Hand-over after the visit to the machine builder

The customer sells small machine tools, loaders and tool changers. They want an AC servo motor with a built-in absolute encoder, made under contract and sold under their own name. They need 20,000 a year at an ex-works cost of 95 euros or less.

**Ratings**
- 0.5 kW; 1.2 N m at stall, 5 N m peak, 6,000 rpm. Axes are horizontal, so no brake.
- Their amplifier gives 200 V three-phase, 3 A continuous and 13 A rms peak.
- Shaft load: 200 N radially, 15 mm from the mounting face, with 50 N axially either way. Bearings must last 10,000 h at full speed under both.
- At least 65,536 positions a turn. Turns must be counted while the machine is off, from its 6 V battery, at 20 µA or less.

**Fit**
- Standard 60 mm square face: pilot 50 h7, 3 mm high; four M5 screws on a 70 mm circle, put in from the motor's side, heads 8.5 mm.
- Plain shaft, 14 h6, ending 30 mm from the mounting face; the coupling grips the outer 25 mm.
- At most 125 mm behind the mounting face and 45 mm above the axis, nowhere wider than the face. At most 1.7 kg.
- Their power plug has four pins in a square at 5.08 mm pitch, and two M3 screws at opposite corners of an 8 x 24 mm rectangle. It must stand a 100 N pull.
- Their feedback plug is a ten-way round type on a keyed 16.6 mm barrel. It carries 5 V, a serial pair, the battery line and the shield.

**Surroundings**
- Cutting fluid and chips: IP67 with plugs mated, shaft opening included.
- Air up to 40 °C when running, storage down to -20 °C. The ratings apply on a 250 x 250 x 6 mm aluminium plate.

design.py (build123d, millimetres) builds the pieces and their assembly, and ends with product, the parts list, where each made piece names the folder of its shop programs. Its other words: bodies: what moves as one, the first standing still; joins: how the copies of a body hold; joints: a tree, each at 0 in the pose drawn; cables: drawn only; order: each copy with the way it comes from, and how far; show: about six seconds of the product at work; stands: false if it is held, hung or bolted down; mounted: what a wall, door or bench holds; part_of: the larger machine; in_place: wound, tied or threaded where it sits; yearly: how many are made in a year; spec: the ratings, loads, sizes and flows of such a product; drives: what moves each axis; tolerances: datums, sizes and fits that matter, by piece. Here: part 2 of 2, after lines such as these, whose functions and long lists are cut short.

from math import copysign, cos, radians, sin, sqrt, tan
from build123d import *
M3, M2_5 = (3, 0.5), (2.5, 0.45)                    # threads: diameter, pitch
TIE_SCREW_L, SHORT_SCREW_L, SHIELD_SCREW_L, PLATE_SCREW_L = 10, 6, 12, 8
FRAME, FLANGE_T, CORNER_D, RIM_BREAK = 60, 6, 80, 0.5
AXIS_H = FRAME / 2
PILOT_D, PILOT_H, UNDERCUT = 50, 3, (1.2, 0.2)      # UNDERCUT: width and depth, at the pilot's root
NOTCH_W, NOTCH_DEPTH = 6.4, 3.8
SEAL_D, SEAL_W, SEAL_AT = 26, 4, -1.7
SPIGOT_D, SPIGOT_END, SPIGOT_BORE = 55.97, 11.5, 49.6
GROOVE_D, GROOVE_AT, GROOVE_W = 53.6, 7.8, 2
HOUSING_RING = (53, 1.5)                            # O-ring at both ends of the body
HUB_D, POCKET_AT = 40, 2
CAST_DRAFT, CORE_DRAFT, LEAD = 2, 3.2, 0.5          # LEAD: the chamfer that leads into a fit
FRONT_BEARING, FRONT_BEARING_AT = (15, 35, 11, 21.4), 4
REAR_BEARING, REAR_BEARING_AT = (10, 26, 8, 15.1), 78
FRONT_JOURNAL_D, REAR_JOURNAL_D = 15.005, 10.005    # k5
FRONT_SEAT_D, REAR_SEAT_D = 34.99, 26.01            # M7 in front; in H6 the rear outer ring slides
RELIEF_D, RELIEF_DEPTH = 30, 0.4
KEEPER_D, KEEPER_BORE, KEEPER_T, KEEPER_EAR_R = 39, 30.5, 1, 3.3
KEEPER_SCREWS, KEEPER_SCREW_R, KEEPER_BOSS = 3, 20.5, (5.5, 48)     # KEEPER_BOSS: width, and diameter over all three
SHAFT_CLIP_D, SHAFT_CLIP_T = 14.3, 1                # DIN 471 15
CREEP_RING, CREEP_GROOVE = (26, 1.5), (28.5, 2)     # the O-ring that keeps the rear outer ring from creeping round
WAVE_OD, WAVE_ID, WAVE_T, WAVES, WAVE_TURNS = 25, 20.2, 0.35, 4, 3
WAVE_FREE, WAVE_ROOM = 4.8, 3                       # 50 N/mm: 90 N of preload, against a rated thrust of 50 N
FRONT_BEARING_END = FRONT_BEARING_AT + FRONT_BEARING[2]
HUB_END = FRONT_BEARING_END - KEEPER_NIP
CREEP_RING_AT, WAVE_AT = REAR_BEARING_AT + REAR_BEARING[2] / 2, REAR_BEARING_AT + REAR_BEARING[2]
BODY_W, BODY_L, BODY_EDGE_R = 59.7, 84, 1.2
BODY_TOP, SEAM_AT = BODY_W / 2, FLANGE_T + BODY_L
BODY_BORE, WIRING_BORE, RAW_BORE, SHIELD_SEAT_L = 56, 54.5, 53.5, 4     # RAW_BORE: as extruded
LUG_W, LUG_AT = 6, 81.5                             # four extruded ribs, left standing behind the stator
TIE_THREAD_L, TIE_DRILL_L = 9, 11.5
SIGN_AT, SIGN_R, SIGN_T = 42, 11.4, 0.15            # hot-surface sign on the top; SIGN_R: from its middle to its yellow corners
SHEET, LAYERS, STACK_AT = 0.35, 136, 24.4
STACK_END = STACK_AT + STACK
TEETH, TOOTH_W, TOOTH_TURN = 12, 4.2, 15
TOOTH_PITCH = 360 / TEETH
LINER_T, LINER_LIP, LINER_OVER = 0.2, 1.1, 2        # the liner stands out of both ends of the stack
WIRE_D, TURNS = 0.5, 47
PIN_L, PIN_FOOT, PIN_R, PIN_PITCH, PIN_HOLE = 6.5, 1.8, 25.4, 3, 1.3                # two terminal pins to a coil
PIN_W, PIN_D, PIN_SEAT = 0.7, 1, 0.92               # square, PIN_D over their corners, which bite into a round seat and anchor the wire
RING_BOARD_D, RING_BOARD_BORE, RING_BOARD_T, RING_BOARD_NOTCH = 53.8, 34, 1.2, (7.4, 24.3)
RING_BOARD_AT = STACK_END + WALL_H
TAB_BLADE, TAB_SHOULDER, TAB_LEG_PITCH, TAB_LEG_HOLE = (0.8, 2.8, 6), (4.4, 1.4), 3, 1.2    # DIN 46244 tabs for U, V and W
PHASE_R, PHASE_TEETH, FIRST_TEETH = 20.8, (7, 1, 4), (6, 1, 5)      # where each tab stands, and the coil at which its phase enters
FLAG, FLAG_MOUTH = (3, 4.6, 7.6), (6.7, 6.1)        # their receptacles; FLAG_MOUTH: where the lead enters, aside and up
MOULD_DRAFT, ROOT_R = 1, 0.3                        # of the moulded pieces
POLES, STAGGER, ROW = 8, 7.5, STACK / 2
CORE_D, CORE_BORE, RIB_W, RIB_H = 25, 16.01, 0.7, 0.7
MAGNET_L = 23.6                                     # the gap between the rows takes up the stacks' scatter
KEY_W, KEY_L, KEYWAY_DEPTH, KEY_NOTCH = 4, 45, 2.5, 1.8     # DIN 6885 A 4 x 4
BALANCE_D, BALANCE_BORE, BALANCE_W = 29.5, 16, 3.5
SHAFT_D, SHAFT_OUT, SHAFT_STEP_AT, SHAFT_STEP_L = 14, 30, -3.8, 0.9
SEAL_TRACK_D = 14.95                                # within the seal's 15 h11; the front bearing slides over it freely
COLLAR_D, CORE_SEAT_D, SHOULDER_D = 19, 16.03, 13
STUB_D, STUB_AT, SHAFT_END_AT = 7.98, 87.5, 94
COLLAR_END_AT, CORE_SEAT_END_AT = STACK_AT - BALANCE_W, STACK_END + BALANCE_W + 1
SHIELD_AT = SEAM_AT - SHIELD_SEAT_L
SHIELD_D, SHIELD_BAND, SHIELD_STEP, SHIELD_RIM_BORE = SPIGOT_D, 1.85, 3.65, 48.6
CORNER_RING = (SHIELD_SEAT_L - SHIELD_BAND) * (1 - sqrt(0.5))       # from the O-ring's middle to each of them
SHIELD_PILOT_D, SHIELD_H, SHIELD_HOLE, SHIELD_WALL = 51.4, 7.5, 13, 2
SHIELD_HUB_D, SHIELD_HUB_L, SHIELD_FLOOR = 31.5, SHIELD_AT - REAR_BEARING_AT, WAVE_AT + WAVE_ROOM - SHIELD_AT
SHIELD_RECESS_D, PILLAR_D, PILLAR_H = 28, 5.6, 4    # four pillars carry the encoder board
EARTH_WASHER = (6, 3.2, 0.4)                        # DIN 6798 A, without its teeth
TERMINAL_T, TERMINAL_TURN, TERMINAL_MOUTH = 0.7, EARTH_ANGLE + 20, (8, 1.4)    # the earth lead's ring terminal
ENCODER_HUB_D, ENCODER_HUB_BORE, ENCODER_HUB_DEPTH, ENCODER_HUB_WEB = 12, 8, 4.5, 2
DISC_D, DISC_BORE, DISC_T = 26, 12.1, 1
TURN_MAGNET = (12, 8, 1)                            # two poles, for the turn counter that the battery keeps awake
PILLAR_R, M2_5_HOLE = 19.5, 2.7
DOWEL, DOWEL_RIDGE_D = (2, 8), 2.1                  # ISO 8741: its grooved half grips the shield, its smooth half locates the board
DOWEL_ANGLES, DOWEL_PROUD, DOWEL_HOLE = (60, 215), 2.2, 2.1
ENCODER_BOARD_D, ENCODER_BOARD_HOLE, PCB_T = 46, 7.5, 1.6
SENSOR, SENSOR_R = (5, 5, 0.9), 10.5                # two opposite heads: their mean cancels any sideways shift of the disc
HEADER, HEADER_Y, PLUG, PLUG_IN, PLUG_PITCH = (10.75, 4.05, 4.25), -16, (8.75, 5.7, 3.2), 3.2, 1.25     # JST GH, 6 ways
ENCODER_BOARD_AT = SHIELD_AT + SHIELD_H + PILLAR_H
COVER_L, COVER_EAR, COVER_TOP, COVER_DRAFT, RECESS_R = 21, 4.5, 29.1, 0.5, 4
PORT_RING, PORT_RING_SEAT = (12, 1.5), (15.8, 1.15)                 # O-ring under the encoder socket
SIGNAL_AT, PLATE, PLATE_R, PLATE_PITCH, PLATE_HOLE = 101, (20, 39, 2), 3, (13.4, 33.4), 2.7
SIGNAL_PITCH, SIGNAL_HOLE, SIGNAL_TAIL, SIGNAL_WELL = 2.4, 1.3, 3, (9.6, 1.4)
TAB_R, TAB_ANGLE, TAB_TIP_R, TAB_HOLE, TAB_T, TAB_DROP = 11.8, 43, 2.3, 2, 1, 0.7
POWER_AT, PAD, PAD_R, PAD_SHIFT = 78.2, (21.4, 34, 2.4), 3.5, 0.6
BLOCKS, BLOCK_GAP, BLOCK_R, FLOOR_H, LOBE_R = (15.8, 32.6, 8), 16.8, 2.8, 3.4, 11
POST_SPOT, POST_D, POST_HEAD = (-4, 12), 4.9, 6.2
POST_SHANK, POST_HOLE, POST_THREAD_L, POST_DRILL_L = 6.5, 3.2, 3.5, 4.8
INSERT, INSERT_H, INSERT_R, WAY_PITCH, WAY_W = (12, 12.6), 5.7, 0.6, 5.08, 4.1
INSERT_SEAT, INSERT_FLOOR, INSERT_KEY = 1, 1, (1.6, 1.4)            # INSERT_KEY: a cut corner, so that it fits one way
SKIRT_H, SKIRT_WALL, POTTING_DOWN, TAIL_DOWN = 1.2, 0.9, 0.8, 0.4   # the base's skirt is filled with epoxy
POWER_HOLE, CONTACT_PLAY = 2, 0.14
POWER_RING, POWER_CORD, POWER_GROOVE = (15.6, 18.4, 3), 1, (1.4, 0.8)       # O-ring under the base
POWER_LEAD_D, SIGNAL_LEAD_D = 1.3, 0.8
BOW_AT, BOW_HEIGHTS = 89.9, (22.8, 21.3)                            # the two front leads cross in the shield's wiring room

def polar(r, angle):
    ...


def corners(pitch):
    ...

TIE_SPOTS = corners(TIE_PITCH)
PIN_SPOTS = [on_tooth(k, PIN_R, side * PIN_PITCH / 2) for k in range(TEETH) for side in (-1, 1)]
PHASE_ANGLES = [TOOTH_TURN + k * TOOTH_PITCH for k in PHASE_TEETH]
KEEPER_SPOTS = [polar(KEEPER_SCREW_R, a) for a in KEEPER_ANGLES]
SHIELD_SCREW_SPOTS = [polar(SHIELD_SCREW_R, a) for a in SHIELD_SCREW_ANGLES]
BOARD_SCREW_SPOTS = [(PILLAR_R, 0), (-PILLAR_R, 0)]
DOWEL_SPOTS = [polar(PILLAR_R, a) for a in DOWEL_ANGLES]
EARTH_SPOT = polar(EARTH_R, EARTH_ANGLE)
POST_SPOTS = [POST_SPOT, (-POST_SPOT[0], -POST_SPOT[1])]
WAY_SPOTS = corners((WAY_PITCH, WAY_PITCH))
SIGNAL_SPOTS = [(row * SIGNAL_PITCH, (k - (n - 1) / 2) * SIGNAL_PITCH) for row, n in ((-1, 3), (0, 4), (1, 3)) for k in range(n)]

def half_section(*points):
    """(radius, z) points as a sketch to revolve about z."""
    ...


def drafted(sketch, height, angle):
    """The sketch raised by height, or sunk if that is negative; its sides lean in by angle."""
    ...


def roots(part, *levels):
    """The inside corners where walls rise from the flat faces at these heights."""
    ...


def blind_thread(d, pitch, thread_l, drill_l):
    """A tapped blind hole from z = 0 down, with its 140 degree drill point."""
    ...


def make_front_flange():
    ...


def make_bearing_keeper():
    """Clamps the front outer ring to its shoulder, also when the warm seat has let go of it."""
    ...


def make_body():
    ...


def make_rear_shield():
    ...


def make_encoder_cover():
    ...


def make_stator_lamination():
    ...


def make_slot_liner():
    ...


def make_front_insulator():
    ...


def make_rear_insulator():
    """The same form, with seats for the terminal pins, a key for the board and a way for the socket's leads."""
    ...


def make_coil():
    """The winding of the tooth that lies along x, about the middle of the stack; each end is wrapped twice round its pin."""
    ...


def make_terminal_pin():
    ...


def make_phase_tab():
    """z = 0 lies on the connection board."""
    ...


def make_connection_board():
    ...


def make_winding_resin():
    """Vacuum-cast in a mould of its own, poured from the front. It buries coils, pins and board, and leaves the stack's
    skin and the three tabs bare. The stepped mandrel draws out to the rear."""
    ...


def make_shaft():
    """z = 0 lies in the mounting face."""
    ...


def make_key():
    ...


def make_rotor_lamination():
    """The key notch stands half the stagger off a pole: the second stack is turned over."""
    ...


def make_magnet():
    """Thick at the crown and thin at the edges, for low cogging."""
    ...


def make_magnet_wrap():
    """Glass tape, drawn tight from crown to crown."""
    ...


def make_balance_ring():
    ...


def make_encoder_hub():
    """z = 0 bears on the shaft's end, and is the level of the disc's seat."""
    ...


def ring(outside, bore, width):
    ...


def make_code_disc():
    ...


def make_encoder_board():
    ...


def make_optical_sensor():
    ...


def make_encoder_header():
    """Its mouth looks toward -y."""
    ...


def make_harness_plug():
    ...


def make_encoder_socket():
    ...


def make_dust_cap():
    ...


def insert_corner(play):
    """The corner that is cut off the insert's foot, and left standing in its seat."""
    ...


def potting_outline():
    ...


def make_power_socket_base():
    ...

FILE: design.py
def make_power_insert():
    """Two by two ways, for U, V, W and earth; the front pair is keyed. z = 0 lies on its seat in the base."""
    height = INSERT_H - INSERT_SEAT
    with BuildPart() as insert:
        with BuildSketch():
            RectangleRounded(*INSERT, INSERT_R)
        extrude(amount=height, taper=COVER_DRAFT)
        extrude(insert_corner(0.2), INSERT_KEY[1], mode=Mode.SUBTRACT)
        with BuildSketch(Plane.XY.offset(height), mode=Mode.PRIVATE) as ways:
            with Locations(*WAY_SPOTS):
                Rectangle(WAY_W, WAY_W)
            chamfer(ways.vertices().group_by(Axis.X)[0], 1.1)
            fillet(ways.vertices(), ROOT_R + 0.1)
        add(drafted(ways.sketch, INSERT_FLOOR - height, COVER_DRAFT), mode=Mode.SUBTRACT)
        fillet(roots(insert.part, INSERT_FLOOR), ROOT_R)
        with BuildSketch(), Locations(*WAY_SPOTS):
            Circle(POWER_HOLE / 2)
        extrude(amount=INSERT_FLOOR, mode=Mode.SUBTRACT)
    return insert.part


def make_socket_potting():
    """Poured into the upturned socket: it seals insert, base and contacts to each other, and buries the solder cups."""
    with BuildPart() as potting:
        with BuildSketch(Plane.XY.offset(-POTTING_DOWN)):
            add(potting_outline())
            with Locations(*WAY_SPOTS):
                Circle(POWER_LEAD_D / 2 + 0.1, mode=Mode.SUBTRACT)
        extrude(amount=POTTING_DOWN + INSERT_SEAT)
        with BuildSketch(Plane.XY.offset(-TAIL_DOWN)), Locations(*WAY_SPOTS):
            Circle((POWER_HOLE - CONTACT_PLAY) / 2 + 0.015)
        extrude(amount=TAIL_DOWN + INSERT_SEAT, mode=Mode.SUBTRACT)
    return potting.part


def make_socket_post():
    """Holds the base down, and takes the plug's M3 screw; a stud driver turns it by that thread. z = 0 is the underside of its head."""
    head = POST_D / 2
    with BuildPart() as post:
        revolve(half_section((0, -POST_SHANK), (1.1, -POST_SHANK), (1.5, 0.4 - POST_SHANK), (1.5, 0), (head, 0),
                             (head, POST_HEAD - 0.15), (head - 0.15, POST_HEAD), (0, POST_HEAD)), Axis.Z)
        with Locations((0, 0, POST_HEAD)):
            add(blind_thread(*M3, POST_THREAD_L, POST_DRILL_L), mode=Mode.SUBTRACT)
            Cone(1.5, 1.7, 0.2, align=(Align.CENTER, Align.CENTER, Align.MAX), mode=Mode.SUBTRACT)
    return post.part


# ---------------------------------------------------------------- bought parts

def contact_pin(pin_d, pin_l, barrel_d, barrel_l, lead_d):
    """A solder cup, a collar that takes the plug's push, and the pin."""
    cup, barrel, collar = lead_d / 2 + 0.03, barrel_d / 2, barrel_d / 2 + 0.37
    with BuildPart() as pin:
        revolve(half_section((cup, 0), (barrel, 0), (barrel, barrel_l), (collar, barrel_l), (collar, barrel_l + 0.4), (pin_d / 2, barrel_l + 0.4),
                             (pin_d / 2, barrel_l + pin_l), (0, barrel_l + pin_l), (0, 1), (cup, 1)), Axis.Z)
        fillet(pin.faces().sort_by(Axis.Z)[-1].edges(), 0.4 * pin_d)
    return pin.part


def make_power_contact():
    return contact_pin(1.2, 3.3, POWER_HOLE - CONTACT_PLAY, TAIL_DOWN + INSERT_SEAT + INSERT_FLOOR, POWER_LEAD_D)


def make_signal_contact():
    return contact_pin(0.75, 4.5, SIGNAL_HOLE + 0.04, SIGNAL_TAIL + PLATE[2], SIGNAL_LEAD_D)


def make_phase_receptacle():
    """A flag receptacle in its sleeve, drawn as one solid"""
    barrel_end = Plane((0, *FLAG_MOUTH), z_dir=(0, -1, 0))
    with BuildPart() as flag:
        Box(*FLAG, align=(Align.CENTER, Align.CENTER, Align.MIN))
        with BuildSketch(barrel_end):
            Circle(FLAG[0] / 2 - 0.1)
        extrude(amount=FLAG_MOUTH[0])
        with BuildSketch(barrel_end):
            Circle(POWER_LEAD_D / 2 + 0.03)
        extrude(amount=1, mode=Mode.SUBTRACT)
        Box(TAB_BLADE[0] - 0.04, TAB_BLADE[1], TAB_BLADE[2] + 0.3, align=(Align.CENTER, Align.CENTER, Align.MIN), mode=Mode.SUBTRACT)
    return flag.part


def make_earth_terminal():
    barrel_end = Plane((0, TERMINAL_MOUTH[0] + 0.5, TERMINAL_MOUTH[1]), z_dir=(0, -1, 0))
    with BuildPart() as terminal:
        with BuildSketch():
            Circle(2.75)
            Rectangle(2.4, 6, align=(Align.CENTER, Align.MIN))
            Circle(1.6, mode=Mode.SUBTRACT)
        extrude(amount=TERMINAL_T)
        with BuildSketch(barrel_end):
            Circle(1.3)
        extrude(amount=4)
        with BuildSketch(barrel_end):
            Circle(POWER_LEAD_D / 2 + 0.03)
        extrude(amount=1, mode=Mode.SUBTRACT)
    return terminal.part


def inner_ring(bearing):
    """Its balls are drawn as the ring that they sweep"""
    bore, outside, width, shoulder = bearing
    with BuildPart() as part:
        add(ring(shoulder, bore, width))
        with Locations((0, 0, width / 2)):
            Torus((outside + bore) / 4, (outside - bore) * 0.15)
    return part.part


def outer_ring(bearing):
    """With its two shields."""
    bore, outside, width, shoulder = bearing
    with BuildPart() as part:
        add(ring(outside, shoulder + 0.5, width))
        chamfer(part.edges().filter_by(GeomType.CIRCLE).group_by(SortBy.RADIUS)[-1], 0.3)
        with Locations((0, 0, width / 2)):
            Torus((outside + bore) / 4, (outside - bore) * 0.15 + 0.02, mode=Mode.SUBTRACT)
    return part.part


def circlip(groove_d, back_d, shift, lug_r, lug_d, thick):
    """A tapered ring between its groove and its free edge, open between two lugs."""
    with BuildPart() as clip:
        with BuildSketch():
            for d, x in sorted(((groove_d, 0), (back_d, shift)), reverse=True):
                with Locations((x, 0)):
                    Circle(d / 2, mode=Mode.ADD if d == max(groove_d, back_d) else Mode.SUBTRACT)
            with Locations(*[(sqrt(lug_r ** 2 - (0.7 * lug_d) ** 2), side * 0.7 * lug_d) for side in (1, -1)]):
                Circle(lug_d / 2)
                Circle(lug_d / 4, mode=Mode.SUBTRACT)
            Rectangle(groove_d, 0.6 * lug_d, align=(Align.MIN, Align.CENTER), mode=Mode.SUBTRACT)
        extrude(amount=thick)
    return clip.part


def make_shaft_circlip():
    return circlip(SHAFT_CLIP_D, 17.9, -0.4, 9.1, 3.4, SHAFT_CLIP_T)


def make_wave_spring():
    """Drawn 0.2 higher than its room. Its turns are drawn as rings that meet crest to crest"""
    pitch = (WAVE_ROOM + 0.2 - WAVE_T) / WAVE_TURNS
    with BuildPart() as wave:
        for k in range(9):
            with BuildSketch(Plane.XZ.rotated((0, 0, k * 45 / WAVES))), Locations((WAVE_ID / 2, pitch * (1 - cos(radians(45 * k))) / 2)):
                Rectangle((WAVE_OD - WAVE_ID) / 2, WAVE_T, align=(Align.MIN, Align.MIN))
        loft(ruled=True)
    with BuildPart() as spring:
        for turn in range(WAVE_TURNS):
            with Locations((0, 0, turn * pitch)), PolarLocations(0, WAVES, turn * 180 / WAVES):
                add(wave.part)
    return spring.part


def make_oil_seal():
    """Dust lip in front."""
    out, lip = SEAL_D / 2, SEAL_TRACK_D / 2
    with BuildPart() as seal:
        revolve(half_section((out, 0.3), (out - 0.3, 0), (11.7, 0), (11.5, 0.3), (11.1, 0.3), (10.9, 0), (9.6, 0), (9.3, 0.4), (8.7, 0.2), (lip + 0.4, -0.8), (lip, -0.8), (lip, -0.5),
                             (lip + 0.7, 0.7), (lip + 0.7, 1.6), (lip - 0.05, 2.6), (lip - 0.05, 2.9), (lip + 0.6, 3.5), (9.4, 3.5), (9.4, 1.3), (11.8, 1.3),
                             (11.8, SEAL_W), (out - 0.4, SEAL_W), (out, SEAL_W - 0.7)), Axis.Z)
        with BuildSketch(), PolarLocations(10.25, 4, 50), GridLocations(1, 1, 1, 2):        # moulded ribs on its face
            Rectangle(1, 0.4)
        extrude(amount=-0.2)
    return seal.part


def o_ring(bore, cord):
    with BuildPart() as part:
        Torus((bore + cord) / 2, cord / 2)
    return part.part


def make_power_o_ring():
    """A 19 x 1 O-ring, as it lies in its oblong groove."""
    with BuildPart() as part:
        with BuildSketch(mode=Mode.PRIVATE) as groove:
            RectangleRounded(*POWER_RING)
        with BuildSketch(Plane.XZ), Locations((POWER_RING[0] / 2, 0)):
            Circle(POWER_CORD / 2)
        sweep(path=groove.wire())
    return part.part


def cap_screw(length):
    """ISO 4762 M3."""
    with BuildPart() as screw:
        revolve(half_section((0, -length), (1.15, -length), (1.5, 0.35 - length), (1.5, 0), (2.75, 0), (2.75, 2.7), (2.5, 3), (0, 3)), Axis.Z)
        with BuildSketch(Plane.XY.offset(3)):
            RegularPolygon(1.25, 6, major_radius=False)
        extrude(amount=-1.65, mode=Mode.SUBTRACT)
    return screw.part


def button_screw(length):
    """ISO 7380 M2.5."""
    with BuildPart() as screw:
        revolve(half_section((0, -length), (0.95, -length), (1.25, 0.3 - length), (1.25, 0), (2.35, 0), (2.35, 0.2), (2.15, 0.55), (0.95, 1.4), (0, 1.4)), Axis.Z)
        with BuildSketch(Plane.XY.offset(1.4)):
            RegularPolygon(0.75, 6, major_radius=False)
        extrude(amount=-0.9, mode=Mode.SUBTRACT)
    return screw.part


def make_hot_surface_sign():
    """Only its yellow field is drawn; the black body stands for its black edge and figure"""
    wave = [(0.5 * sin(radians(60 * k)), 0.9 * k - 2.2) for k in range(7)]
    with BuildPart() as sign:
        with BuildSketch() as field:
            Polygon(*[polar(SIGN_R, a) for a in (90, 210, 330)], align=None)
            fillet(field.vertices(), 1)
            with GridLocations(2.6, 1, 3, 1):
                Polygon(*[(x + 0.45, y) for x, y in wave], *[(x - 0.45, y) for x, y in wave[::-1]], align=None, mode=Mode.SUBTRACT)
            with Locations((0, -3.7)):
                Rectangle(9, 1, mode=Mode.SUBTRACT)
        extrude(amount=SIGN_T)
    return sign.part


def make_board_dowel():
    """Its three grooves are drawn as the cone over their ridges"""
    r, length = DOWEL[0] / 2, DOWEL[1]
    with BuildPart() as pin:
        Cylinder(r, length, align=(Align.CENTER, Align.CENTER, Align.MIN))
        chamfer(pin.edges().filter_by(GeomType.CIRCLE), 0.2)
        revolve(half_section((0, LEAD), (r, LEAD), (DOWEL_RIDGE_D / 2, length / 2), (0, length / 2)), Axis.Z)
    return pin.part


def pan_screw(length, head_d, point):
    """Cross-recessed pan head, 2.5 mm thread; point: (length, diameter) of its tip."""
    with BuildPart() as screw:
        revolve(half_section((0, -length), (point[1] / 2, -length), (1.25, point[0] - length), (1.25, 0), (head_d / 2, 0), (head_d / 2, 2.1), (0, 2.1)), Axis.Z)
        fillet(screw.faces().sort_by(Axis.Z)[-1].edges(), 1.1)
        for turn in (0, 90):
            with BuildSketch(Plane.XZ.rotated((0, 0, turn))):
                Polygon((-1.9, 2.2), (-0.5, 0.6), (0.5, 0.6), (1.9, 2.2), align=None)
            extrude(amount=0.4, both=True, mode=Mode.SUBTRACT)
    return screw.part


# ---------------------------------------------------------------- assembly

def on_axis(at, turn=0, spot=(0, 0), over=False):
    """The place of a round piece; over: turned to face forward."""
    return Location(Plane((at, 0, AXIS_H), x_dir=(0, 1, 0), z_dir=(1, 0, 0))) * Pos(*spot) * Rot(0, 0, turn) * Rot(180 * over, 0, 0)


def on_top(at, height, spot=(0, 0), turn=0):
    return Pos(at + spot[0], spot[1], AXIS_H + height) * Rot(0, 0, turn)


TOOTH_ANGLES = [TOOTH_TURN + k * TOOTH_PITCH for k in range(TEETH)]
ROWS = [(STACK_AT, 90 - STAGGER / 2), (STACK_AT + ROW, 90 + STAGGER / 2)]
MAGNET_ROWS = [(at, turn) for at, (_, turn) in zip((STACK_AT, STACK_END - MAGNET_L), ROWS)]
BOARD_BACK_AT, PLATE_TOP = ENCODER_BOARD_AT + PCB_T, COVER_TOP + PLATE[2]
PLUG_Y = HEADER_Y - HEADER[1] / 2 + PLUG_IN
TAB_AT = RING_BOARD_AT + RING_BOARD_T
FLAG_AT, TERMINAL_AT = TAB_AT + TAB_SHOULDER[1], SHIELD_AT + EARTH_WASHER[2]
FLAG_TURNS = [a if a < 90 else a + 180 for a in PHASE_ANGLES]       # each barrel looks toward the socket

if __name__ == "__main__":
    stator_lamination, rotor_lamination, magnet, wrap = make_stator_lamination(), make_rotor_lamination(), make_magnet(), make_magnet_wrap()
    liner, coil, balance_ring, post = make_slot_liner(), make_coil(), make_balance_ring(), make_socket_post()
    power_contact, signal_contact = make_power_contact(), make_signal_contact()
    tie_screw, short_screw, shield_screw = cap_screw(TIE_SCREW_L), cap_screw(SHORT_SCREW_L), cap_screw(SHIELD_SCREW_L)
    plate_screw, small_screw, earth_washer = pan_screw(PLATE_SCREW_L, 4.8, (2, 0.5)), button_screw(SHORT_SCREW_L), ring(*EARTH_WASHER)
    terminal_pin, tab, flag = make_terminal_pin(), make_phase_tab(), make_phase_receptacle()
    dowel, sensor = make_board_dowel(), make_optical_sensor()
    assembly = Compound(children=[
        on_axis(FLANGE_T) * make_body(),  # Body-1
        on_axis(0) * make_front_flange(),  # Front flange-1
        *[on_axis(NOTCH_DEPTH, 30, p, over=True) * tie_screw for p in TIE_SPOTS],  # Flange screw, thread lock
        on_axis(GROOVE_AT + GROOVE_W / 2) * o_ring(*HOUSING_RING),  # Flange O-ring-1
        on_axis(SEAL_AT) * make_oil_seal(),  # Oil seal-1
        on_axis(FRONT_BEARING_AT) * outer_ring(FRONT_BEARING),  # Front bearing outer ring-1
        on_axis(FRONT_BEARING_AT) * inner_ring(FRONT_BEARING),  # Front bearing inner ring-1
        on_axis(FRONT_BEARING_END) * make_bearing_keeper(),  # Bearing keeper-1
        *[on_axis(FRONT_BEARING_END + KEEPER_T, 0, p) * small_screw for p in KEEPER_SPOTS],  # Keeper screw, thread lock
        on_axis(FRONT_BEARING_AT - SHAFT_CLIP_T, 90) * make_shaft_circlip(),  # Shaft circlip-1
        *[on_axis(STACK_AT + k * SHEET, TOOTH_TURN) * stator_lamination for k in range(LAYERS)],  # Stator lamination
        *[on_axis(STACK_AT - LINER_OVER, k * TOOTH_PITCH) * liner for k in range(TEETH)],  # Slot liner
        on_axis(STACK_AT, TOOTH_TURN, over=True) * make_front_insulator(),  # Front insulator-1
        on_axis(STACK_END, TOOTH_TURN) * make_rear_insulator(),  # Rear insulator-1
        *[on_axis(STACK_END + PIN_FOOT, TOOTH_ANGLES[k // 2], p) * terminal_pin for k, p in enumerate(PIN_SPOTS)],  # Terminal pin
        *[on_axis(STACK_AT + ROW, a) * coil for a in TOOTH_ANGLES],  # Coil
        on_axis(RING_BOARD_AT) * make_connection_board(),  # Connection board-1
        *[on_axis(TAB_AT, a, polar(PHASE_R, a)) * tab for a in PHASE_ANGLES],  # Phase tab
        *[on_axis(FLAG_AT, turn, polar(PHASE_R, a)) * flag for a, turn in zip(PHASE_ANGLES, FLAG_TURNS)],  # Phase receptacle
        on_axis(STACK_AT, TOOTH_TURN) * make_winding_resin(),  # Winding resin-1
        on_axis(0) * make_shaft(),  # Shaft-1
        on_top(STACK_AT + ROW, CORE_BORE / 2 - KEYWAY_DEPTH) * make_key(),  # Key-1
        *[on_axis(at + (k + row) * SHEET, turn, over=row) * rotor_lamination for row, (at, turn) in enumerate(ROWS) for k in range(LAYERS // 2)],  # Rotor lamination
        *[on_axis(at, turn + k * 360 / POLES) * magnet for at, turn in MAGNET_ROWS for k in range(POLES)],  # Magnet
        *[on_axis(at, turn) * wrap for at, turn in MAGNET_ROWS],  # Magnet wrap
        *[on_axis(at) * balance_ring for at in (COLLAR_END_AT, STACK_END)],  # Balance ring
        on_axis(REAR_BEARING_AT) * outer_ring(REAR_BEARING),  # Rear bearing outer ring-1
        on_axis(REAR_BEARING_AT) * inner_ring(REAR_BEARING),  # Rear bearing inner ring-1
        on_axis(CREEP_RING_AT) * o_ring(*CREEP_RING),  # Bearing O-ring-1
        on_axis(WAVE_AT + WAVE_ROOM, over=True) * make_wave_spring(),  # Wave spring-1
        on_axis(SHIELD_AT) * make_rear_shield(),  # Rear shield-1
        *[on_axis(SHIELD_AT + SHIELD_H, 0, p) * shield_screw for p in SHIELD_SCREW_SPOTS],  # Shield screw, thread lock
        *[on_axis(at, 0, EARTH_SPOT) * earth_washer for at in (SHIELD_AT, TERMINAL_AT + TERMINAL_T)],  # Earth washer
        on_axis(TERMINAL_AT, TERMINAL_TURN, EARTH_SPOT) * make_earth_terminal(),  # Earth terminal-1
        on_axis(TERMINAL_AT + TERMINAL_T + EARTH_WASHER[2], 0, EARTH_SPOT) * short_screw,  # Earth screw-1
        on_axis(SHAFT_END_AT) * make_encoder_hub(),  # Encoder hub-1
        on_axis(SHAFT_END_AT) * make_code_disc(),  # Code disc-1
        on_axis(SHAFT_END_AT + ENCODER_HUB_WEB) * short_screw,  # Hub screw, thread lock-1
        on_axis(SHAFT_END_AT + DISC_T) * ring(*TURN_MAGNET),  # Turn magnet-1
        *[on_axis(ENCODER_BOARD_AT + DOWEL_PROUD - DOWEL[1], 0, p) * dowel for p in DOWEL_SPOTS],  # Board dowel
        on_axis(ENCODER_BOARD_AT) * make_encoder_board(),  # Encoder board-1
        *[on_axis(ENCODER_BOARD_AT, 0, (0, side * SENSOR_R)) * sensor for side in (1, -1)],  # Optical sensor
        on_axis(BOARD_BACK_AT, 0, (0, HEADER_Y)) * make_encoder_header(),  # Encoder header-1
        on_axis(BOARD_BACK_AT + HEADER[2] / 2, 0, (0, PLUG_Y)) * make_harness_plug(),  # Harness plug-1
        *[on_axis(BOARD_BACK_AT, 0, p) * small_screw for p in BOARD_SCREW_SPOTS],  # Board screw, thread lock
        on_axis(SEAM_AT - CORNER_RING) * o_ring(BODY_BORE - 2 * CORNER_RING - HOUSING_RING[1], HOUSING_RING[1]),  # Cover O-ring-1
        on_axis(SEAM_AT) * make_encoder_cover(),  # Encoder cover-1
        *[on_axis(SEAM_AT + COVER_EAR, 30, p) * tie_screw for p in TIE_SPOTS],  # Cover screw, thread lock

        on_top(SIGNAL_AT, COVER_TOP - PORT_RING_SEAT[1] / 2) * o_ring(*PORT_RING),  # Encoder socket O-ring-1
        on_top(SIGNAL_AT, COVER_TOP) * make_encoder_socket(),  # Encoder socket-1
        *[on_top(SIGNAL_AT, COVER_TOP - SIGNAL_TAIL, p) * signal_contact for p in SIGNAL_SPOTS],  # Signal contact
        *[on_top(SIGNAL_AT, PLATE_TOP, p, 15) * plate_screw for p in corners(PLATE_PITCH)],  # Plate screw
        on_top(SIGNAL_AT, PLATE_TOP, turn=TAB_ANGLE) * make_dust_cap(),  # Dust cap-1
        on_top(POWER_AT, BODY_TOP + POWER_GROOVE[1] / 2) * make_power_o_ring(),  # Power socket O-ring-1
        on_top(POWER_AT, BODY_TOP) * make_power_socket_base(),  # Power socket base-1
        on_top(POWER_AT, BODY_TOP + INSERT_SEAT) * make_power_insert(),  # Power insert-1
        on_top(POWER_AT, BODY_TOP) * make_socket_potting(),  # Socket potting-1
        *[on_top(POWER_AT, BODY_TOP - TAIL_DOWN, p) * power_contact for p in WAY_SPOTS],  # Power contact
        *[on_top(POWER_AT, BODY_TOP + BLOCKS[2] - POST_HEAD, p) * post for p in POST_SPOTS],  # Socket post
        on_top(SIGN_AT, BODY_TOP, (0, -SIGN_R / 4)) * make_hot_surface_sign(),  # Hot-surface sign-1
    ])


def copies(name, count):
    return [f"{name}-{k + 1}" for k in range(count)]


def made(name, material, finish, **more):
    return {name: {"folder": name.lower().replace(" ", "_"), "material": material, "finish": finish, **more}}


def bought(name, what, material, finish, **more):
    return {name: {"bought": what, "material": material, "finish": finish, **more}}


def thread(male, d, pitch, start, end):
    return {"male": male, "d": d, "pitch": pitch, "from": list(start), "to": list(end)}


def lead(d, finish, *way):
    return {"d": d, "finish": finish, "through": [["frame", [x, y, AXIS_H + z], list(Vector(heading).normalized())] for (x, y, z), heading in way]}


def round_bore(at, r, angle, sense, rearward):
    """A point of a lead that runs round the wiring room, and its heading."""
    (y, z), (c, s) = polar(r, angle), polar(1, angle)
    return (at, y, z), (rearward, -sense * s, sense * c)


def front_lead(finish, spot, height, end):
    """Down out of a front contact, back through the stator's lead way, and in a bow across to the near tab on the other side.
    The bow is the slack that lets its receptacle be lifted over the tab."""
    x, y, z, bend, side = POWER_AT + spot[0], spot[1], BODY_TOP - TAIL_DOWN, 3 * POWER_LEAD_D, copysign(1, spot[1])
    return lead(POWER_LEAD_D, finish, ((x, y, z + 0.3), (0, 0, -1)), ((x + bend + 0.4, y, z - bend + 0.15), (1, 0, 0)),
                ((84.7, 3.3 * side, 23.9), (1, 0, -0.7)), ((BOW_AT, -1.8 * side, height), (0, -side, 0)), end)


def rear_lead(finish, spot, end):
    """Down out of a rear contact, and round the bearing hub, inside the near tab and the lug."""
    x, y, z, side = POWER_AT + spot[0], spot[1], BODY_TOP - TAIL_DOWN, copysign(1, spot[1])
    return lead(POWER_LEAD_D, finish, ((x, y, z + 0.3), (0, 0, -1)), ((82.8, 0.9 * side, 24.8), (0.5, -0.15 * side, -1)),
                *[round_bore(at, 18, 90 - side * angle, -side, rise) for at, angle, rise in ((84, 22, 0), (84.2, 50, 0.05), (85.4, 78, 0.2))], end)


def into_barrel(at, spot, turn, mouth):
    """The point just inside a terminal's crimp barrel, and the lead's heading there."""
    y, z = polar(mouth[0] - 0.2, turn + 90)
    return (at + mouth[1], spot[0] + y, spot[1] + z), (0, -y, -z)


def signal_lead(finish, spot, way):
    """From its contact down behind the board, and round into the plug."""
    y, plug_at, back, mouth = (way - 2.5) * PLUG_PITCH, BOARD_BACK_AT + HEADER[2] / 2, BOARD_BACK_AT + HEADER[2] / 2 + 6, PLUG_Y - PLUG[1]
    return lead(SIGNAL_LEAD_D, finish, ((SIGNAL_AT + spot[0], spot[1], COVER_TOP - SIGNAL_TAIL + 0.5), (0, 0, -1)), ((back, y, 8), (0, 0, -1)),
                ((back, y, mouth), (0, 0, -1)), ((plug_at + 3, y, mouth - 3), (-1, 0, 0)), ((plug_at, y, mouth), (0, 0, 1)))


def put(names, way, travel, **more):
    return {"put": [names] if isinstance(names, str) else names, "from": way, "travel": travel, **more}


FRONT, REAR, UP, DOWN = [-1, 0, 0], [1, 0, 0], [0, 0, 1], [0, 0, -1]
STATOR_STACK, ROTOR_STACK = copies("Stator lamination", LAYERS), copies("Rotor lamination", LAYERS)
COILS, LINERS, MAGNETS = copies("Coil", TEETH), copies("Slot liner", TEETH), copies("Magnet", 2 * POLES)
MAGNET_WAYS = [[0, *polar(1, turn + k * 360 / POLES)] for _, turn in ROWS for k in range(POLES)]
PINS, TABS, FLAGS = copies("Terminal pin", 2 * TEETH), copies("Phase tab", 3), copies("Phase receptacle", 3)
PACKS = ROTOR_STACK[:LAYERS // 2], ROTOR_STACK[LAYERS // 2:]
INTO_U, INTO_V, INTO_W = (into_barrel(FLAG_AT, polar(PHASE_R, a), turn, FLAG_MOUTH) for a, turn in zip(PHASE_ANGLES, FLAG_TURNS))
RECEPTACLE = "JAE sealed round receptacle on a four-screw plate, JN2 type, 10 ways, 3 A, IP67"

product = {
    "name": "AC servo motor, 60 mm flange, 0.5 kW, with absolute encoder",
    "yearly": 20000,
    "pieces": {
        **made("Body", "aluminium 6063-T6", "black paint", threads=[
            *[thread(False, *M3, (*p, z), (*p, z + way * TIE_THREAD_L)) for p in TIE_SPOTS for z, way in ((0, 1), (BODY_L, -1))],
            *[thread(False, *M3, (*p, SHIELD_AT - FLANGE_T), (*p, LUG_AT - FLANGE_T)) for p in (*SHIELD_SCREW_SPOTS, EARTH_SPOT)],
            *[thread(False, *M3, (y, BODY_TOP, POWER_AT - FLANGE_T + x), (y, BODY_TOP - 5, POWER_AT - FLANGE_T + x)) for x, y in POST_SPOTS]]),
        **made("Front flange", "aluminium A380", "aluminium"),
        **made("Bearing keeper", "spring steel", "blackened steel"),
        **made("Rear shield", "aluminium A380", "aluminium"),
        **made("Stator lamination", "electrical steel M270-35A", "steel"),
        **made("Front insulator", "PBT-GF30 V0", "#e6dfc4 plastic"),
        **made("Rear insulator", "PBT-GF30 V0", "#e6dfc4 plastic"),
        **made("Connection board", "FR4", "green plastic"),
        **made("Shaft", "steel C45", "steel"),
        **made("Rotor lamination", "electrical steel M270-35A", "steel"),
        **made("Balance ring", "brass C360", "brass"),
        **made("Encoder hub", "aluminium 6061-T6", "aluminium"),
        **made("Encoder board", "FR4", "green plastic"),
        **made("Encoder cover", "PBT-GF30 V0", "#d42a2c plastic"),
        **made("Power socket base", "PBT-GF30 V0", "black plastic"),
        **made("Power insert", "PBT-GF30 V0", "#ece2c6 plastic"),
        **made("Socket post", "brass C360", "nickel", threads=[
            thread(True, *M3, (0, 0, -1.2), (0, 0, -POST_SHANK)), thread(False, *M3, (0, 0, POST_HEAD), (0, 0, POST_HEAD - POST_THREAD_L))]),
        # Wire, tape and resin are bought by weight and shaped on the motor; each is drawn as one solid
        **bought("Coil", f"solderable enamelled copper winding wire {WIRE_D} mm, class 180, {TURNS} turns", "copper", "copper", grams=10.5),
        **bought("Slot liner", "creased slot liner, aramid paper 0.2 mm, class H", "aramid paper", "white plastic", grams=0.2),
        **bought("Winding resin", "mineral-filled epoxy casting resin, class H", "epoxy", "#b98a4e plastic", grams=36),
        **bought("Socket potting", "epoxy casting resin, class H, for potting", "epoxy", "black plastic", grams=0.3),
        **bought("Terminal pin", f"tinned square terminal pin {PIN_W} x {PIN_W} x {PIN_L}", "brass C260", "tin"),
        **bought("Phase tab", "board tab DIN 46244 2.8 x 0.8, 14 A", "brass C260", "tin"),
        **bought("Phase receptacle", "insulated crimp flag receptacle 2.8 x 0.8 with detent, 14 A, 300 V", "brass C260", "#efe9d8 plastic", grams=0.5),
        **bought("Magnet", f"sintered NdFeB arc magnet N42SH, 9.6 x 2.5 x {MAGNET_L}", "NdFeB", "nickel", grams=3.4),
        **bought("Magnet wrap", "glass-fibre banding tape 0.15 mm, epoxy prepreg", "glass-fibre tape", "#cfc58e plastic", grams=0.6),
        **bought("Key", "parallel key DIN 6885 A 4 x 4 x 45", "steel C45", "steel"),
        **{f"{end} bearing {part} ring": {"bought": f"deep-groove ball bearing {size}-2Z C3, greased for life", "material": "bearing steel 100Cr6", "finish": "steel", "grams": grams}
           for end, size, masses in (("Front", 6202, (24, 21)), ("Rear", 6000, (11, 8))) for part, grams in zip(("outer", "inner"), masses)},
        **bought("Shaft circlip", "circlip DIN 471 15 x 1", "spring steel", "blackened steel", flexible=True),
        **bought("Wave spring", f"crest-to-crest wave spring {WAVE_OD} x {WAVE_ID} x {WAVE_T}, {WAVE_TURNS} turns of {WAVES} waves, free height {WAVE_FREE}, 90 N at {WAVE_ROOM}",
                 "spring steel", "blackened steel", flexible=True),
        **bought("Oil seal", "radial shaft seal 15 x 26 x 4 with dust lip", "rubber FKM", "black rubber", grams=2.5),
        "Flange O-ring": {"bought": "ORING 53x1.5", "material": "rubber FKM"},
        "Cover O-ring": {"bought": "ORING 53x1.5", "material": "rubber FKM"},
        "Bearing O-ring": {"bought": "ORING 26x1.5", "material": "rubber FKM"},
        "Encoder socket O-ring": {"bought": "ORING 12x1.5", "material": "rubber NBR"},
        **bought("Power socket O-ring", "O-ring 19 x 1", "rubber FKM", "black rubber"),
        **bought("Code disc", "reflective absolute encoder code disc 26 mm", "glass", "chrome", grams=1),
        **bought("Turn magnet", "NdFeB ring magnet 12 x 8 x 1, magnetised across", "NdFeB", "nickel", grams=0.5),
        **bought("Optical sensor", "reflective absolute encoder sensor, 22 bit, 5 V, QFN-32", "epoxy", "black plastic", grams=0.1),
        **bought("Encoder header", "JST SM06B-GHS-TB header, 6 ways, 1 A", "PA6-GF30 V0", "#efe9d8 plastic", grams=0.2),
        **bought("Harness plug", "JST GHR-06V-S keyed plug with crimp contacts, 1 A", "PBT-GF30 V0", "white plastic", grams=0.2),
        **bought("Power contact", "solder-cup pin contact 1.2 mm, 13 A, 250 V", "brass C260", "tin"),
        **bought("Encoder socket", RECEPTACLE, "PBT-GF30 V0", "black plastic", grams=3.5),
        **bought("Signal contact", RECEPTACLE, "brass C260", "gold"),
        **bought("Dust cap", "JAE J025-52209 dust cap", "TPE", "black plastic", grams=1.2),
        **bought("Hot-surface sign", "self-adhesive warning sign ISO 7010 W017, hot surface, 25 mm, laminated polyester for 150 C, oil-resistant",
                 "polyester film", "#f2c200 plastic", grams=0.1),
        **bought("Earth terminal", "crimp ring terminal M3, 0.5 mm2", "copper", "tin"),
        **bought("Earth washer", "serrated lock washer DIN 6798 A 3.2", "spring steel", "zinc steel"),
        "Flange screw, thread lock": {"bought": f"ISO4762 M3x{TIE_SCREW_L}", "finish": "blackened steel"},
        "Cover screw, thread lock": {"bought": f"ISO4762 M3x{TIE_SCREW_L}", "finish": "blackened steel"},
        "Hub screw, thread lock": {"bought": f"ISO4762 M3x{SHORT_SCREW_L}"},
        "Earth screw": {"bought": f"ISO4762 M3x{SHORT_SCREW_L}"},
        "Shield screw, thread lock": {"bought": f"ISO4762 M3x{SHIELD_SCREW_L}"},
        "Keeper screw, thread lock": {"bought": f"ISO7380 M2.5x{SHORT_SCREW_L}"},
        "Board screw, thread lock": {"bought": f"ISO7380 M2.5x{SHORT_SCREW_L}"},
        **bought("Board dowel", f"half-length grooved pin ISO 8741 {DOWEL[0]} x {DOWEL[1]}", "free-cutting steel 11SMnPb30", "steel"),
        "Plate screw": {"bought": f"TAPPING 2.5x{PLATE_SCREW_L}", "finish": "blackened steel"},
    },
    "bodies": {
        "frame": ["Body-1"],
        "rotor": ["Shaft-1", "Key-1", *ROTOR_STACK, *MAGNETS, *copies("Magnet wrap", 2), *copies("Balance ring", 2), "Front bearing inner ring-1",
                  "Rear bearing inner ring-1", "Shaft circlip-1", "Encoder hub-1", "Code disc-1", "Turn magnet-1", "Hub screw, thread lock-1"],
    },
    "joins": [
        # The potted stator is bonded in with epoxy, cured at 60 C, midway between cold and hot
        *[[c, "Body-1", "glue"] for c in [*STATOR_STACK, "Winding resin-1"]],
        *[[a, b, "glue"] for stack in (STATOR_STACK, *PACKS) for a, b in zip(stack, stack[1:])],        # bonding varnish
        *[[c, "Rear insulator-1", "press"] for c in PINS],
        *[[COILS[k // 2], c, "solder"] for k, c in enumerate(PINS)],                # dipped; the bath burns the enamel off
        *[[c, "Connection board-1", "solder"] for c in [*PINS, *TABS]],
        *[[flag, tab, "press"] for flag, tab in zip(FLAGS, TABS)],                  # each has a detent of its own
        *[[c, "Winding resin-1", "glue"] for c in COILS],
        *[[c, "Shaft-1", "press"] for c in [*ROTOR_STACK, *copies("Balance ring", 2), "Front bearing inner ring-1", "Rear bearing inner ring-1"]],
        # Each magnet is bedded in epoxy on its stack, whose ribs take its torque
        *[[f"{name}-{k // POLES + 1}", m, "glue"] for k, m in enumerate(MAGNETS) for name in ("Balance ring", "Magnet wrap")],
        ["Front bearing outer ring-1", "Front flange-1", "press"], ["Oil seal-1", "Front flange-1", "press"],
        ["Shaft circlip-1", "Shaft-1", "snap"],
        # Elastic acrylate for 125 C, cured by UV and activator, of about 15 MPa modulus when warm: glass and magnet grow far less than the hub
        ["Code disc-1", "Encoder hub-1", "glue"], ["Turn magnet-1", "Encoder hub-1", "glue"],
        *[[c, "Rear shield-1", "press"] for c in copies("Board dowel", 2)],
        *[[c, "Encoder board-1", "solder"] for c in [*copies("Optical sensor", 2), "Encoder header-1"]],
        ["Harness plug-1", "Encoder header-1", "press"],        # the plug has a latch of its own
        *[[c, "Socket potting-1", "glue"] for c in ["Power socket base-1", "Power insert-1", *copies("Power contact", 4)]],
        *[[c, "Encoder socket-1", "press"] for c in copies("Signal contact", 10)], ["Dust cap-1", "Encoder socket-1", "snap"],
        # The posts' holes go through the wall: thread sealant closes them and locks the posts
        *[[c, "Body-1", "glue"] for c in copies("Socket post", 2)],
        ["Hot-surface sign-1", "Body-1", "glue"],
    ],
    "joints": [{"name": "shaft", "type": "hinge", "on": "frame", "moves": "rotor", "at": [0, 0, AXIS_H], "axis": [1, 0, 0]}],
    "drives": [{"joint": "shaft", "by": ["Coil-1", "Magnet-1"], "rated": 1.2, "peak": 5, "speed": 36000, "brake": False}],
    # Supplies come from the amplifier in its cabinet, which also holds the stop circuit (torque off, phases shorted):
    #   200 V three-phase, fused there, 2.7 A lasting, 13 A for 5 N m: power socket, AWG 20 leads U, V, W, tabs on the connection board, four coils a phase in star
    #   protective earth: power socket, AWG 20 lead, ring terminal on a bare lug of the body
    #   5 V, 0.1 A: encoder socket, AWG 28 harness, encoder board (two optical sensors, thermistor)
    #   6 V battery, 15 uA: the same harness; controller and two magnetic latches count the turns while the machine is off
    #   RS-485 pair and shield: the same harness, back to the amplifier's feedback input. There is no brake and no fan.
    "cables": [
        # U is red, V white and W black; the final test checks their sequence against the encoder
        rear_lead("red plastic", WAY_SPOTS[3], INTO_U),
        front_lead("white plastic", WAY_SPOTS[2], BOW_HEIGHTS[0], INTO_V), front_lead("black plastic", WAY_SPOTS[1], BOW_HEIGHTS[1], INTO_W),
        rear_lead("green plastic", WAY_SPOTS[0], into_barrel(TERMINAL_AT, EARTH_SPOT, TERMINAL_TURN, TERMINAL_MOUTH)),
        *[signal_lead(f"{colour} plastic", SIGNAL_SPOTS[pin], way)
          for way, (colour, pin) in enumerate((("red", 3), ("orange", 7), ("black", 4), ("blue", 5), ("white", 9), ("green", 6)))],
    ],
    "order": [
        {"put": ["Body-1"]},
        {"group": "pinned insulator", "steps": [{"put": ["Rear insulator-1"]}, put(PINS, REAR, 10)]},
        {"group": "ring board", "steps": [{"put": ["Connection board-1"]}, put(TABS, REAR, 10)]},
        {"group": "stator", "steps": [
            *[put(c, REAR, 5) for c in STATOR_STACK],
            put(LINERS, REAR, 55), put("Front insulator-1", FRONT, 10), put("@pinned insulator", REAR, 10),
            {"put": COILS, "in_place": "wound"},
            put("@ring board", REAR, 10), {"put": ["Winding resin-1"], "in_place": "poured"}]},
        put("@stator", FRONT, 80),
        # The socket is wired, potted and leak-tested on the bench; its four leads drop through the window
        {"group": "power socket", "steps": [{"put": ["Power socket base-1"]}, put("Power insert-1", UP, 10), put(copies("Power contact", 4), UP, 10),
                                            {"put": ["Socket potting-1"], "in_place": "poured"}, put("Power socket O-ring-1", DOWN, 10)]},
        put("@power socket", UP, 15), put(copies("Socket post", 2), UP, 15),
        # From the open rear end; one serrated washer bites between terminal and body, the other locks the screw
        put(FLAGS, REAR, 15), put("Earth washer-1", REAR, 10), put("Earth terminal-1", REAR, 10), put("Earth washer-2", REAR, 10), put("Earth screw-1", REAR, 15),
        {"group": "shield", "steps": [{"put": ["Rear shield-1"]}, put(copies("Board dowel", 2), REAR, 10), put("Wave spring-1", FRONT, 15), put("Bearing O-ring-1", FRONT, 10)]},
        put("@shield", REAR, 20), put(copies("Shield screw, thread lock", 3), REAR, 20),
        *[{"group": f"{end} pack", "steps": [put(c, REAR, 5) for c in pack]} for end, pack in zip(("front", "rear"), PACKS)],
        {"group": "rotor", "steps": [
            {"put": ["Shaft-1"]}, put("Balance ring-1", REAR, 80), put("Key-1", UP, 10), put("@front pack", REAR, 75), put("@rear pack", REAR, 50),
            put("Balance ring-2", REAR, 30),
            *[put(m, way, 10) for m, way in zip(MAGNETS, MAGNET_WAYS)],
            {"put": ["Magnet wrap-1"], "in_place": "wound"}, {"put": ["Magnet wrap-2"], "in_place": "wound"},
            put(["Rear bearing inner ring-1", "Rear bearing outer ring-1"], REAR, 20)]},
        {"group": "front end", "steps": [
            {"put": ["Front flange-1"]}, put(["Front bearing inner ring-1", "Front bearing outer ring-1"], REAR, 20),
            put("Bearing keeper-1", REAR, 10), put(copies("Keeper screw, thread lock", KEEPER_SCREWS), REAR, 10),
            put("Flange O-ring-1", REAR, 15), put("@rotor", REAR, 55), put("Shaft circlip-1", FRONT, 40), put("Oil seal-1", FRONT, 40)]},
        put("@front end", FRONT, 95), put(copies("Flange screw, thread lock", 4), FRONT, 15),
        # The disc is centred on the turning shaft while its glue is wet; its angle to the magnets is stored in the board's memory
        put("Encoder hub-1", REAR, 10), put("Hub screw, thread lock-1", REAR, 10), put("Code disc-1", REAR, 10), put("Turn magnet-1", REAR, 10),
        {"group": "board", "steps": [{"put": ["Encoder board-1"]}, put(copies("Optical sensor", 2), FRONT, 5), put("Encoder header-1", REAR, 5)]},
        put("@board", REAR, 10), put(copies("Board screw, thread lock", 2), REAR, 15),
        # The harness is fed through the port, and plugged in with the cover held beside the motor
        {"group": "cover", "steps": [{"put": ["Encoder cover-1"]}, put("Encoder socket O-ring-1", UP, 10),
                                     put(["Encoder socket-1", *copies("Signal contact", 10)], UP, 15), put(copies("Plate screw", 4), UP, 15)]},
        put("Cover O-ring-1", REAR, 15), put("Harness plug-1", DOWN, 10), put("@cover", REAR, 25), put(copies("Cover screw, thread lock", 4), REAR, 30), put("Dust cap-1", UP, 15),
        put("Hot-surface sign-1", UP, 15),
    ],
    # The "place" bands keep the wave spring's room within 0.3, and so its force between 75 and 105 N
    "tolerances": {
        "Front flange": {"datums": [[0, PILOT_D / 2 + 2, 0], [0, PILOT_D / 2, -2]], "features": [
            {"at": [0, PILOT_D / 2, -2], "size": "h7"},
            {"at": [0, FRONT_SEAT_D / 2, FRONT_BEARING_AT + 5], "size": "JS7", "position": 0.02, "ra": 0.8},
            {"at": [0, SEAL_D / 2, 0], "size": "H8"}, {"at": [0, SPIGOT_D / 2, FLANGE_T + 1], "size": "js7", "position": 0.02},
            *[{"at": [0, r, at], "place": 0.03} for r, at in ((RELIEF_D / 2 + 1, FRONT_BEARING_AT), (SPIGOT_D / 2 + 1, FLANGE_T), (HUB_D / 2 - 1, HUB_END))]]},
        "Shaft": {"datums": [[0, COLLAR_D / 2 - 1, FRONT_BEARING_END], [0, FRONT_JOURNAL_D / 2, FRONT_BEARING_AT + 5]], "features": [
            {"at": [0, SHAFT_D / 2, -SHAFT_OUT / 2], "size": "h6", "position": 0.02},
            {"at": [0, SEAL_TRACK_D / 2, 0], "size": "h8", "ra": 0.4},
            {"at": [0, FRONT_JOURNAL_D / 2, FRONT_BEARING_AT + 5], "size": "js5", "ra": 0.4},
            {"at": [0, REAR_JOURNAL_D / 2, REAR_BEARING_AT + 4], "size": "js5", "ra": 0.4},
            {"at": [0, -CORE_SEAT_D / 2, STACK_AT], "size": "js5"},
            {"at": [0, STUB_D / 2, STUB_AT + 2], "size": "h6", "position": 0.01},
            {"at": [0, SHOULDER_D / 2 - 0.5, REAR_BEARING_AT], "place": 0.05}, {"at": [0, STUB_D / 2 - 1, SHAFT_END_AT], "place": 0.05}]},
        "Balance ring": {"features": [{"at": [0, BALANCE_BORE / 2, BALANCE_W / 2], "size": "JS6"}]},
        "Body": {"datums": [[0, 1 - BODY_TOP, 0], [0, -BODY_BORE / 2, STACK_AT]], "features": [
            {"at": [0, -BODY_BORE / 2, STACK_AT], "size": "JS7"}, {"at": [0, -BODY_BORE / 2, BODY_L - 2], "size": "JS7", "position": 0.02, "ra": 1.6},
            {"at": [0, BODY_BORE / 2 - 0.6, SHIELD_AT - FLANGE_T], "place": 0.05}]},
        "Rear shield": {"datums": [[0, SHIELD_D / 2 - 1, 0], [0, SHIELD_D / 2, SHIELD_BAND / 2]], "features": [
            {"at": [0, SHIELD_D / 2, SHIELD_BAND / 2], "size": "js6"}, {"at": [0, REAR_SEAT_D / 2, -1], "size": "JS6", "position": 0.02, "ra": 0.8},
            {"at": [0, WAVE_OD / 2 - 1, SHIELD_FLOOR], "place": 0.03}, {"at": [PILLAR_R, 2, SHIELD_H + PILLAR_H], "place": 0.05},
            *[{"at": [*p, SHIELD_H + 2], "position": 0.04} for p in DOWEL_SPOTS]]},
    },
    "show": [{"move": {"shaft": 90}, "seconds": 0.8}, {"move": {"shaft": 180}, "seconds": 0.8}, {"move": {"shaft": -180}, "seconds": 1.4},
             {"move": {"shaft": 1440}, "seconds": 3, "steady": True}],
    "stands": False, "mounted": ["Front flange-1"], "part_of": "machine tool or robot axis",
    "spec": {
        "size": [142, 60, 70], "grams": 1500, "volts": 200, "watts": 500, "ip": 67, "rpm": 6000,
        "mates": [["Front flange-1", "PCD 70"]],
        "loads": [{"on": "Shaft-1", "newtons": 200, "way": DOWN, "at": [-SHAFT_OUT / 2, 0, AXIS_H]},
                  {"on": "Shaft-1", "newtons": 50, "way": REAR, "at": [-SHAFT_OUT, 0, AXIS_H]}, {"joint": "shaft", "newton_metres": 5}],
    },
}
